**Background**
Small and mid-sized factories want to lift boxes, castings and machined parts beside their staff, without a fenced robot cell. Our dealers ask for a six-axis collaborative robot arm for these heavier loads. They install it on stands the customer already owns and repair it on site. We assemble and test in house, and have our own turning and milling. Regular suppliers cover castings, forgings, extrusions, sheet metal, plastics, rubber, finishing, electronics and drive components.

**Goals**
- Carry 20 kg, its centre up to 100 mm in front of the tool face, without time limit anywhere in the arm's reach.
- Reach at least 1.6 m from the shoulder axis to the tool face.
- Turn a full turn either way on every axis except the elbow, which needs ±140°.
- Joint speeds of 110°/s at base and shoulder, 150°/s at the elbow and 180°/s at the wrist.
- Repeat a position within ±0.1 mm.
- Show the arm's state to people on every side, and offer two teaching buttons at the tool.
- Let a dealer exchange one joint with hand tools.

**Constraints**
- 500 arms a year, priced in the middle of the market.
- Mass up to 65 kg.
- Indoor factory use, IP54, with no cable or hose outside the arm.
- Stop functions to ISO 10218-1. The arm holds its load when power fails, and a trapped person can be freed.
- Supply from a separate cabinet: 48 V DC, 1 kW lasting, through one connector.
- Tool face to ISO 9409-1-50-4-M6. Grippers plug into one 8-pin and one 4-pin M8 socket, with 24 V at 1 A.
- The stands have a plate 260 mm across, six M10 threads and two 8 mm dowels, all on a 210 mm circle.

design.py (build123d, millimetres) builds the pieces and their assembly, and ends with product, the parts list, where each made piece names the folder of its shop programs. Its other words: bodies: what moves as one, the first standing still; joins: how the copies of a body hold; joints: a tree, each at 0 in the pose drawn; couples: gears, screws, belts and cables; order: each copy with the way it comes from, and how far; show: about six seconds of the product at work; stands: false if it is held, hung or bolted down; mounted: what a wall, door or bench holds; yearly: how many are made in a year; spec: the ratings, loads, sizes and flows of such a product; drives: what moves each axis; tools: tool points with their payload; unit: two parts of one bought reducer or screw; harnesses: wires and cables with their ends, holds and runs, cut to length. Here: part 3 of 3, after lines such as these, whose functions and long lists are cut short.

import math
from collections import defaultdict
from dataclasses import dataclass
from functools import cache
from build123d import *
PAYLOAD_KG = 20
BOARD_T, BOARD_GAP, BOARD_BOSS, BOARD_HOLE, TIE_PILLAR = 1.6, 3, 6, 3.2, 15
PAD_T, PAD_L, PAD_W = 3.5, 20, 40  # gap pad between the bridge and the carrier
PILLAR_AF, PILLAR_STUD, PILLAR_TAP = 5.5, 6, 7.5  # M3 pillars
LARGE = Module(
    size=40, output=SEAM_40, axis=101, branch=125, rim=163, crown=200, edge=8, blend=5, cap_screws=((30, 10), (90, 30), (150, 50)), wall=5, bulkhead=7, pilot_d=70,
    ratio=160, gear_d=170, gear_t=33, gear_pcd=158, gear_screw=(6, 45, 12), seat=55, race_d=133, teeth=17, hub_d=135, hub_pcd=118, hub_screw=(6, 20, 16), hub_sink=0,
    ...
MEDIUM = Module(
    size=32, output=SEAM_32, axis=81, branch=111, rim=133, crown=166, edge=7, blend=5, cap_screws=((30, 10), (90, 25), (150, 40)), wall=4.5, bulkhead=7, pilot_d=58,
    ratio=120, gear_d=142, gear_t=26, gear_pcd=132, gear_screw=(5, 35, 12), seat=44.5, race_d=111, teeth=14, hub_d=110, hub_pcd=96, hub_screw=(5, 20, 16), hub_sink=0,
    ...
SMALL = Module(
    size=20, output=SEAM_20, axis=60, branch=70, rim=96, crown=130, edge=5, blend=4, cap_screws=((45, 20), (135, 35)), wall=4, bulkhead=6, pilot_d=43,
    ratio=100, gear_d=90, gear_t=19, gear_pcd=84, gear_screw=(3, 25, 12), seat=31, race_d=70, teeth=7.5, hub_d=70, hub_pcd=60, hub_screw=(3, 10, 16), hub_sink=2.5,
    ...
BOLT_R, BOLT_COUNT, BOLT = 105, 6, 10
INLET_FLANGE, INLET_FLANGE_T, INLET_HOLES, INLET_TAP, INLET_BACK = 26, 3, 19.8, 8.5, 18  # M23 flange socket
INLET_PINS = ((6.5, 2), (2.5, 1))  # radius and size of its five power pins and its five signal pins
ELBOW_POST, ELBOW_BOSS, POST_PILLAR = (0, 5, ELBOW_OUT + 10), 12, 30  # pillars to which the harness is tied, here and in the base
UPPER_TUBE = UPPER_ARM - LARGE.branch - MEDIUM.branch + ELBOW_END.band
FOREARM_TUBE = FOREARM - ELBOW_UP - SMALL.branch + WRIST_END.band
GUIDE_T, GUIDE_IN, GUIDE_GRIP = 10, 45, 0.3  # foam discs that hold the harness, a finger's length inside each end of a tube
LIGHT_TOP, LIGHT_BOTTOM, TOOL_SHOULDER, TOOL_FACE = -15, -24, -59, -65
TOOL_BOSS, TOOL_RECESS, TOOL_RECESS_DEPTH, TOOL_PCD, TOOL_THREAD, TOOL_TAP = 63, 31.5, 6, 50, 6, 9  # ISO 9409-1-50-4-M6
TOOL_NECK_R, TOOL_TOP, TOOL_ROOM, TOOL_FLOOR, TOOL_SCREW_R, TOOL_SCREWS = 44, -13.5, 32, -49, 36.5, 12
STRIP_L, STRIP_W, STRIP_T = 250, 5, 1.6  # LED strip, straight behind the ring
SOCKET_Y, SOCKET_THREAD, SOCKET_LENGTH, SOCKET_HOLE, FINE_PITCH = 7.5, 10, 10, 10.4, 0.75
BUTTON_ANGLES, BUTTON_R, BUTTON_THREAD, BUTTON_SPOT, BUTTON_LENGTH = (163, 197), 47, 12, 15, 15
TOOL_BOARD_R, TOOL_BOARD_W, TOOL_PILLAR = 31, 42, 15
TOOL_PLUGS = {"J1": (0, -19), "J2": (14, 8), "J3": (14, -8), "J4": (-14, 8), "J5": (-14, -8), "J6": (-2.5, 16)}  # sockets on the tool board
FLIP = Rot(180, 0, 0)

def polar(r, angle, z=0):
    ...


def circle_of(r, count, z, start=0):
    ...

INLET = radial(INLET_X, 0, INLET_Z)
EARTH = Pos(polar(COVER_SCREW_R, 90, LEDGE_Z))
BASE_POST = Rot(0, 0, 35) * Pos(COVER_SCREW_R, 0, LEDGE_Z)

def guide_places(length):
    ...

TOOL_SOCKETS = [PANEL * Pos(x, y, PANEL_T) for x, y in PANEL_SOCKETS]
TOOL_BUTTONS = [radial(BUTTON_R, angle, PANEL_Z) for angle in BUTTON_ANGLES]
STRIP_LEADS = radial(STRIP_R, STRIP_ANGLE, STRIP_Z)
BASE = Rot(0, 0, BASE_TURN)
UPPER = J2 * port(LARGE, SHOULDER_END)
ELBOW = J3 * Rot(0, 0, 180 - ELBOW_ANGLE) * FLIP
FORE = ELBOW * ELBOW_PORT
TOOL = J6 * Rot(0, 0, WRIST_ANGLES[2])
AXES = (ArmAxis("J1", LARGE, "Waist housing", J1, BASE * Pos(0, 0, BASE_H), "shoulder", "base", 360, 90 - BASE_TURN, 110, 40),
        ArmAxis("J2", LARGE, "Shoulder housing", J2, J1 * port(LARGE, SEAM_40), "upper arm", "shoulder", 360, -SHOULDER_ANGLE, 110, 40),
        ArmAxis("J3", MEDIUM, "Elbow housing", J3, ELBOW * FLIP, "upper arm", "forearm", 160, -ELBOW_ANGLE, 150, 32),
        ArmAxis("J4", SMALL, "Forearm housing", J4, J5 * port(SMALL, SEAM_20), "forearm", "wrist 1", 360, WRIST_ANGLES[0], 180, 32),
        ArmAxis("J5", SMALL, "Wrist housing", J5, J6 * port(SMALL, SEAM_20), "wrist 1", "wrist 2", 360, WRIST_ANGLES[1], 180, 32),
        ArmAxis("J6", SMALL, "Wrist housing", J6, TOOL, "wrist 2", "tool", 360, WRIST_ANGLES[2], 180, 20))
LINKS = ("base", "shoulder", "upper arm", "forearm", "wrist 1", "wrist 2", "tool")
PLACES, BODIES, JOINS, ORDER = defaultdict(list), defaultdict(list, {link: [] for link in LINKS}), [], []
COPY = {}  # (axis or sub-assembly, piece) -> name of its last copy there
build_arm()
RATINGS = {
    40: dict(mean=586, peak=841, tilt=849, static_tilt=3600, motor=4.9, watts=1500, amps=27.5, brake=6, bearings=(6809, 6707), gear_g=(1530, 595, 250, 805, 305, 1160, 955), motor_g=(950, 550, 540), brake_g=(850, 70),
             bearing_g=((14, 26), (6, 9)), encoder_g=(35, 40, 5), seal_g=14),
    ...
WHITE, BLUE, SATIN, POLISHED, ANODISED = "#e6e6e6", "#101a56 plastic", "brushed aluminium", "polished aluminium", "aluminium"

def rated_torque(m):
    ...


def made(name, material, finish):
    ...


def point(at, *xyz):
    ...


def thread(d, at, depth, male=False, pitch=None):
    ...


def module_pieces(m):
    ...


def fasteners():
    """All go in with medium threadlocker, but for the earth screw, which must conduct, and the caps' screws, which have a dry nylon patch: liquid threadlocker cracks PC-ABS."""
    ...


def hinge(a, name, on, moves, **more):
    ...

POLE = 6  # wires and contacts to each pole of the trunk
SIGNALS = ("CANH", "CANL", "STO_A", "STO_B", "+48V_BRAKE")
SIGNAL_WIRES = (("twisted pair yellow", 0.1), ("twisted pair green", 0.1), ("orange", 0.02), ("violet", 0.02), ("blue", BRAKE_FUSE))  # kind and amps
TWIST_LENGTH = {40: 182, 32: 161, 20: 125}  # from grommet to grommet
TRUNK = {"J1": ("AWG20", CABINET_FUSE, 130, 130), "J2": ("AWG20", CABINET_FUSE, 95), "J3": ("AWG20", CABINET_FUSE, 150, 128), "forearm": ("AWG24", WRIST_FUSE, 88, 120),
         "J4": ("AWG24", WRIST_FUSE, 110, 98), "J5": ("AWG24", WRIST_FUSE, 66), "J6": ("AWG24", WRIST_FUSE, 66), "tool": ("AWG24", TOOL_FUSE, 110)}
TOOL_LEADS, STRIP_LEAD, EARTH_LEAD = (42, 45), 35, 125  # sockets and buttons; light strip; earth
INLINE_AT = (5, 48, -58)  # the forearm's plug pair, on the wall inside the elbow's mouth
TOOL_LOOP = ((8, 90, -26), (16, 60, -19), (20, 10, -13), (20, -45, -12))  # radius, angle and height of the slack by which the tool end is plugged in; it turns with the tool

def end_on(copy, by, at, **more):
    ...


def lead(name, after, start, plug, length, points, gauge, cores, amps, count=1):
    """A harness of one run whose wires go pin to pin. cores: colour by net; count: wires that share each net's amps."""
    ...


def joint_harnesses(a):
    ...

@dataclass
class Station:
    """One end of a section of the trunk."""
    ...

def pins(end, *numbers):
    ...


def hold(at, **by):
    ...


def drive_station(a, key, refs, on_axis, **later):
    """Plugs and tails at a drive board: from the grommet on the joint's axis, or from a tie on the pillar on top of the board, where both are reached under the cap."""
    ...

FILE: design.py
def inlet_station():
    back = BASE * INLET * Pos(0, 0, -INLET_BACK)
    cups = [point(back * p, 0, 0, 0) for r, _ in INLET_PINS for p in circle_of(r, 5, 0)]
    ends = {"inlet": end_on("Supply socket-1", "solder", back * FLIP, pins={str(k): cup for k, cup in enumerate(cups, 1)}, after="Supply socket-1"),
            "earth": end_on("Earth screw-1", "ring M4", BASE * EARTH * Rot(90, 0, 0), after="Earth screw-1")}
    post = hold(BASE * BASE_POST * Pos(-PILLAR_AF - 1.5, 0, POST_PILLAR - 6), tie=COPY["base", f"Pillar M3x{POST_PILLAR}"], after="Earth screw-1")
    runs = [["inlet", TRUNK["J1"][2], *way_points(BASE, ((50, 12, 35), (56, 28, 22))), "start"], ["inlet", EARTH_LEAD, "earth"]]
    return Station(ends, {"start": post}, runs, pins("inlet", *(2, 4) * (POLE // 2), *(3, 5) * (POLE // 2)), pins("inlet", 6, 7, 8, 9, 10))


def inline_station(key, turn, mate):
    """The plug pair at which the forearm parts from the elbow."""
    plug = end_on("Elbow fitting-1", "Micro-Fit 2x9", FORE * Pos(INLINE_AT) * Rot(0, 0, 90) * turn, mates=mate)
    return Station({key: plug}, {}, [], pins(key, *range(1, 1 + POLE), *range(10, 10 + POLE)), pins(key, 8, 17, 7, 18, 9))


def tool_stations():
    """The tool's fused supply leaves J6's board by the signal plug; no stop line goes on."""
    start = drive_station(AXES[5], "start", ("J2", "J5"), True)
    start = Station({"start signals": start.ends["start signals"]}, start.holds, start.runs[1:], pins("start signals", 6, 7), start.signals[:2])
    return start, Station({"end": {"board": "Tool board-1", "ref": "J1"}}, {}, [], pins("end", 1, 2), pins("end", 3, 4))


def way_points(frame, places):
    return [point(frame, *polar(*p)) for p in places]


def front(a):
    """The hold in the guard ring, which turns with the joint's output."""
    grommet = COPY[a.name, "front grommet"]
    return {"front": hold(a.frame * Pos(0, 0, a.module.front_grommet_z - BOARD_T / 2), by=grommet, after=grommet)}


def through_tube(name, frame, length, lengths):
    """Run and holds of a braided stretch between the two foam guides of a tube."""
    holds = {f"guide {k}": hold(frame * place * Pos(0, 0, GUIDE_T / 2), by=f"{name} cable guide-{k}", after=f"{name} cable guide-{k}") for k, place in enumerate(guide_places(length), 1)}
    return {"via": ["start", lengths[0], "guide 1", length - 2 * GUIDE_IN + 2, "guide 2", lengths[1], "end"], "cover": "braid"}, holds


def trunk(to, after, start, end, run, holds, plus="+48V", more=()):
    """A section of the trunk, one wire to a crimp contact."""
    (gauge, amps), count = TRUNK[to][:2], len(start.power) // 2
    wires = [[net, a, b, f"{gauge} PTFE flex {colour}", round(amps / count, 2)] for (net, colour), a, b in zip([("GND", "black")] * count + [(plus, "red")] * count, start.power, end.power)]
    wires += [[net, a, b, f"AWG26 PTFE flex {kind}", load] for net, (kind, load), a, b in zip(SIGNALS, SIGNAL_WIRES, start.signals, end.signals)]
    return {"name": f"Trunk to {to}", "after": after, "ends": start.ends | end.ends, "holds": start.holds | holds | end.holds, "runs": [run, *start.runs, *end.runs], "wires": [*wires, *more]}


def trunk_harnesses():
    """A section that crosses a joint is threaded through it on the bench, where its front grommet is reached."""
    (j1, j2, j3, j4, j5, j6), inlets, outlets, free = AXES, ("J1", "J4"), ("J2", "J5"), {to: section[2:] for to, section in TRUNK.items()}
    bench, twist = ({a.name: COPY[a.name, "tie pillar"] for a in AXES}, {a.name: TWIST_LENGTH[a.module.size] for a in AXES})
    yield trunk("J1", bench["J1"], inlet_station(), drive_station(j1, "end", inlets, True), ["start", free["J1"][1], "front", twist["J1"], "end"], front(j1),
                more=[["PE", "inlet.1", "earth.1", "AWG12 PTFE green-yellow"]])
    yield trunk("J2", bench["J2"], drive_station(j1, "start", outlets, False, after="@J2 module"), drive_station(j2, "end", inlets, True), ["start", *free["J2"], "front", twist["J2"], "end"], front(j2))
    yield trunk("J3", "Upper tube-1", drive_station(j2, "start", outlets, False, after="@upper tube"), drive_station(j3, "end", inlets, False, after="@J3 module"),
                *through_tube("Upper", UPPER, UPPER_TUBE, free["J3"]))
    post = hold(ELBOW * Pos(0, 0, ELBOW_POST[2] - POST_PILLAR + 5), tie=COPY["elbow", f"Pillar M3x{POST_PILLAR}"], after="@elbow fitting")
    yield trunk("forearm", bench["J3"], drive_station(j3, "start", outlets, True), inline_station("end", FLIP, "Trunk to J4.start"),
                ["start", twist["J3"], "front", free["forearm"][0], "post", free["forearm"][1], "end"], front(j3) | {"post": post}, plus="+48V_OUT>+48V")
    yield trunk("J4", "Forearm tube-1", inline_station("start", Pos(), "Trunk to forearm.end"), drive_station(j4, "end", inlets, False, after="@J4 module"),
                *through_tube("Forearm", FORE, FOREARM_TUBE, free["J4"]))
    for a, b in ((j4, j5), (j5, j6)):
        yield trunk(b.name, bench[a.name], drive_station(a, "start", outlets, True), drive_station(b, "end", inlets, False, after=f"@{b.name} module"),
                    ["start", twist[a.name], "front", *free[b.name], "end"], front(a))
    yield trunk("tool", bench["J6"], *tool_stations(), ["start", twist["J6"], "front", *free["tool"], *way_points(TOOL, TOOL_LOOP), "end"], front(j6), plus="+48V_TOOL>+48V")


def tool_harnesses():
    io = dict(zip(("AI1", "AI2", "DI1", "DI2", "+24V", "DO1", "DO2", "GND"), ("white", "brown", "green", "yellow", "grey", "pink", "blue", "red")))
    units = (("Tool IO socket-1", "J2", io), ("Tool bus socket-1", "J3", {"+24V": "brown", "RS_A": "white", "GND": "blue", "RS_B": "black"}),
             ("Teach button-1", "J4", {"KEY1": "white", "GND": "black"}), ("Teach button-2", "J5", {"KEY2": "white", "GND": "black"}))
    backs = [at * Pos(0, 0, -SOCKET_LENGTH) for at in TOOL_SOCKETS] + [at * Pos(0, 0, -BUTTON_LENGTH) for at in TOOL_BUTTONS]
    for (copy, ref, cores), back in zip(units, backs):
        (x, y), z = TOOL_PLUGS[ref], TOOL_FLOOR + TOOL_PILLAR
        beside = math.copysign(TOOL_BOARD_W / 2 + 3.5, x)
        yield lead(f"{copy} leads", "Tool board-1", end_on(copy, "lead", TOOL * back * FLIP, pitch=0.9), {"board": "Tool board-1", "ref": ref, "fitted_in_place": True}, TOOL_LEADS[x < 0],
                   [point(TOOL, beside, y, z), point(TOOL, (beside + x) / 2, y, z + 15)], "AWG28", cores, 1 if x > 0 else 0.01)
    yield lead("Light strip leads", "Tool board-1", end_on("Light strip-1", "lead", TOOL * STRIP_LEADS * FLIP, pitch=1.2), {"board": "Tool board-1", "ref": "J6", "fitted_in_place": True}, STRIP_LEAD,
               [], "AWG28", {"+24V": "red", "LAMP": "black"}, 0.05)


HARNESSES = [*(harness for a in AXES for harness in joint_harnesses(a)), *trunk_harnesses(), *tool_harnesses()]

product = {
    "name": "Six-axis collaborative robot arm, 20 kg",
    "yearly": 500,
    "pieces": {
        **made("Base", "aluminium 6061-T6", POLISHED), **made("Base cover", "aluminium 5052-H32", ANODISED),
        **{k: v for name in ("Waist housing", "Shoulder housing", "Elbow housing", "Elbow fitting", "Forearm housing", "Wrist housing") for k, v in made(name, "aluminium A356", f"{WHITE} paint").items()},
        **{k: v for name in ("Upper tube", "Upper collar", "Forearm tube", "Forearm collar") for k, v in made(name, "aluminium 6061-T6", SATIN).items()},
        **made("Upper cable guide", "foam", "dark grey rubber"), **made("Forearm cable guide", "foam", "dark grey rubber"),
        **{k: v for name in ("Shoulder band", "Elbow band", "Forearm band", "Wrist band") for k, v in made(name, "silicone", BLUE).items()},
        **module_pieces(LARGE), **module_pieces(MEDIUM), **module_pieces(SMALL),
        **made("Tool collar", "aluminium 6061-T6", POLISHED), **made("Light ring", "acrylic", "#58b4ff plastic"), **made("Tool flange", "aluminium 6061-T6", POLISHED), **made("Tool board", "FR4", "green"),
        **made("Socket plate", "aluminium 5052-H32", POLISHED),
        "Light strip": {"bought": f"COB LED strip, blue, 24 V 1.2 W, {STRIP_L} x {STRIP_W}, 120 chips, self-adhesive flexible band, with leads", "material": "silicone", "finish": "#58b4ff plastic", "grams": 3},
        "Gap pad": {"bought": f"thermal gap pad {PAD_L} x {PAD_W} x {PAD_T}, soft, self-adhesive, 5 W/mK", "material": "silicone", "finish": "light blue rubber", "grams": 9},
        "Supply socket": {"bought": "M23 hybrid flange connector, 4 power pins 30 A with 4 mm2 solder cups, earth pin and 5 signal pins, IP67", "material": "brass, nickel plated", "finish": "nickel", "grams": 55},
        "Tool IO socket": {"bought": "circular connector M8 A, 8 pins, panel, front mount, 30 V, 1.5 A, with leads", "material": "brass, nickel plated", "finish": "nickel", "grams": 7,
                           "threads": [thread(SOCKET_THREAD, Pos(), SOCKET_LENGTH, True, FINE_PITCH)]},
        "Tool bus socket": {"bought": "circular connector M8 A, 4 pins, panel, front mount, 30 V, 3 A, with leads", "material": "brass, nickel plated", "finish": "nickel", "grams": 7,
                            "threads": [thread(SOCKET_THREAD, Pos(), SOCKET_LENGTH, True, FINE_PITCH)]},
        "Teach button": {"bought": "sealed piezo push button 12 mm, momentary, 24 V 0.2 A, with leads", "material": "stainless steel 304", "finish": "stainless steel", "grams": 8,
                         "threads": [thread(BUTTON_THREAD, Pos(), BUTTON_LENGTH, True, FINE_PITCH)]},
        **fasteners(),
    },
    "bodies": BODIES,
    "joins": JOINS,
    "joints": [*(hinge(a, a.name, on, moves, range=[-a.travel - a.angle, a.travel - a.angle]) for a, on, moves in zip(AXES, LINKS, LINKS[1:])),
               *(hinge(a, f"{a.name} rotor", a.housing_body, f"{a.name} rotor") for a in AXES)],
    # The flexspline stands, so the circular spline turns with the rotor, once in ratio + 1 turns. At J1 and J2 it is the housing that moves, which turns the sign round.
    "couples": [{"follows": f"{a.name} rotor", "drive": a.name, "ratio": (a.module.ratio + 1) * (-1 if a.housing_body == moves else 1), "unit": True,
                 "between": [COPY[a.name, f"Wave generator {a.module.size}"], COPY[a.name, f"Circular spline {a.module.size}"]]} for a, moves in zip(AXES, LINKS[1:])],
    "drives": [{"joint": a.name, "by": [COPY[a.name, f"Stator {a.module.size}"], COPY[a.name, f"Rotor {a.module.size}"]], "rated": rated_torque(a.module),
                "peak": RATINGS[a.module.size]["peak"], "speed": a.speed, "brake": True} for a in AXES],
    "tools": [{"on": "Tool flange-1", "at": point(TOOL, 0, 0, TOOL_FACE), "payload_kg": PAYLOAD_KG}],
    "harnesses": HARNESSES,
    "order": ORDER,
    "show": [{"light": True, "seconds": 0.3},
             {"move": {"J2": 50, "J3": 25, "J4": 75}, "seconds": 1.1},
             {"move": {"J2": 25, "J3": 0, "J4": 25}, "seconds": 0.7},
             {"move": {"J1": 130, "J5": 25, "J6": -185}, "seconds": 1.4},
             {"move": {"J2": 75, "J3": -10, "J4": 65, "J5": 0}, "seconds": 1},
             {"move": {"J1": 60, "J2": 25, "J3": -50, "J4": -25, "J5": -90, "J6": 185}, "seconds": 2.1},
             {"move": {"J1": 0, "J2": 0, "J3": 0, "J4": 0, "J5": 0, "J6": 0}, "seconds": 1.1}],
    "stands": False,
    "mounted": ["Base-1"],
    "spec": {"grams": 58000, "volts": 48, "watts": 1000, "ip": 54, "mates": [["Tool flange-1", f"PCD {TOOL_PCD}"], ["Base-1", f"PCD {2 * BOLT_R}"]],
             "loads": [{"on": "Tool flange-1", "newtons": 10 * PAYLOAD_KG, "way": [0, 0, -1], "at": point(TOOL, 0, 0, TOOL_FACE)}]},
}
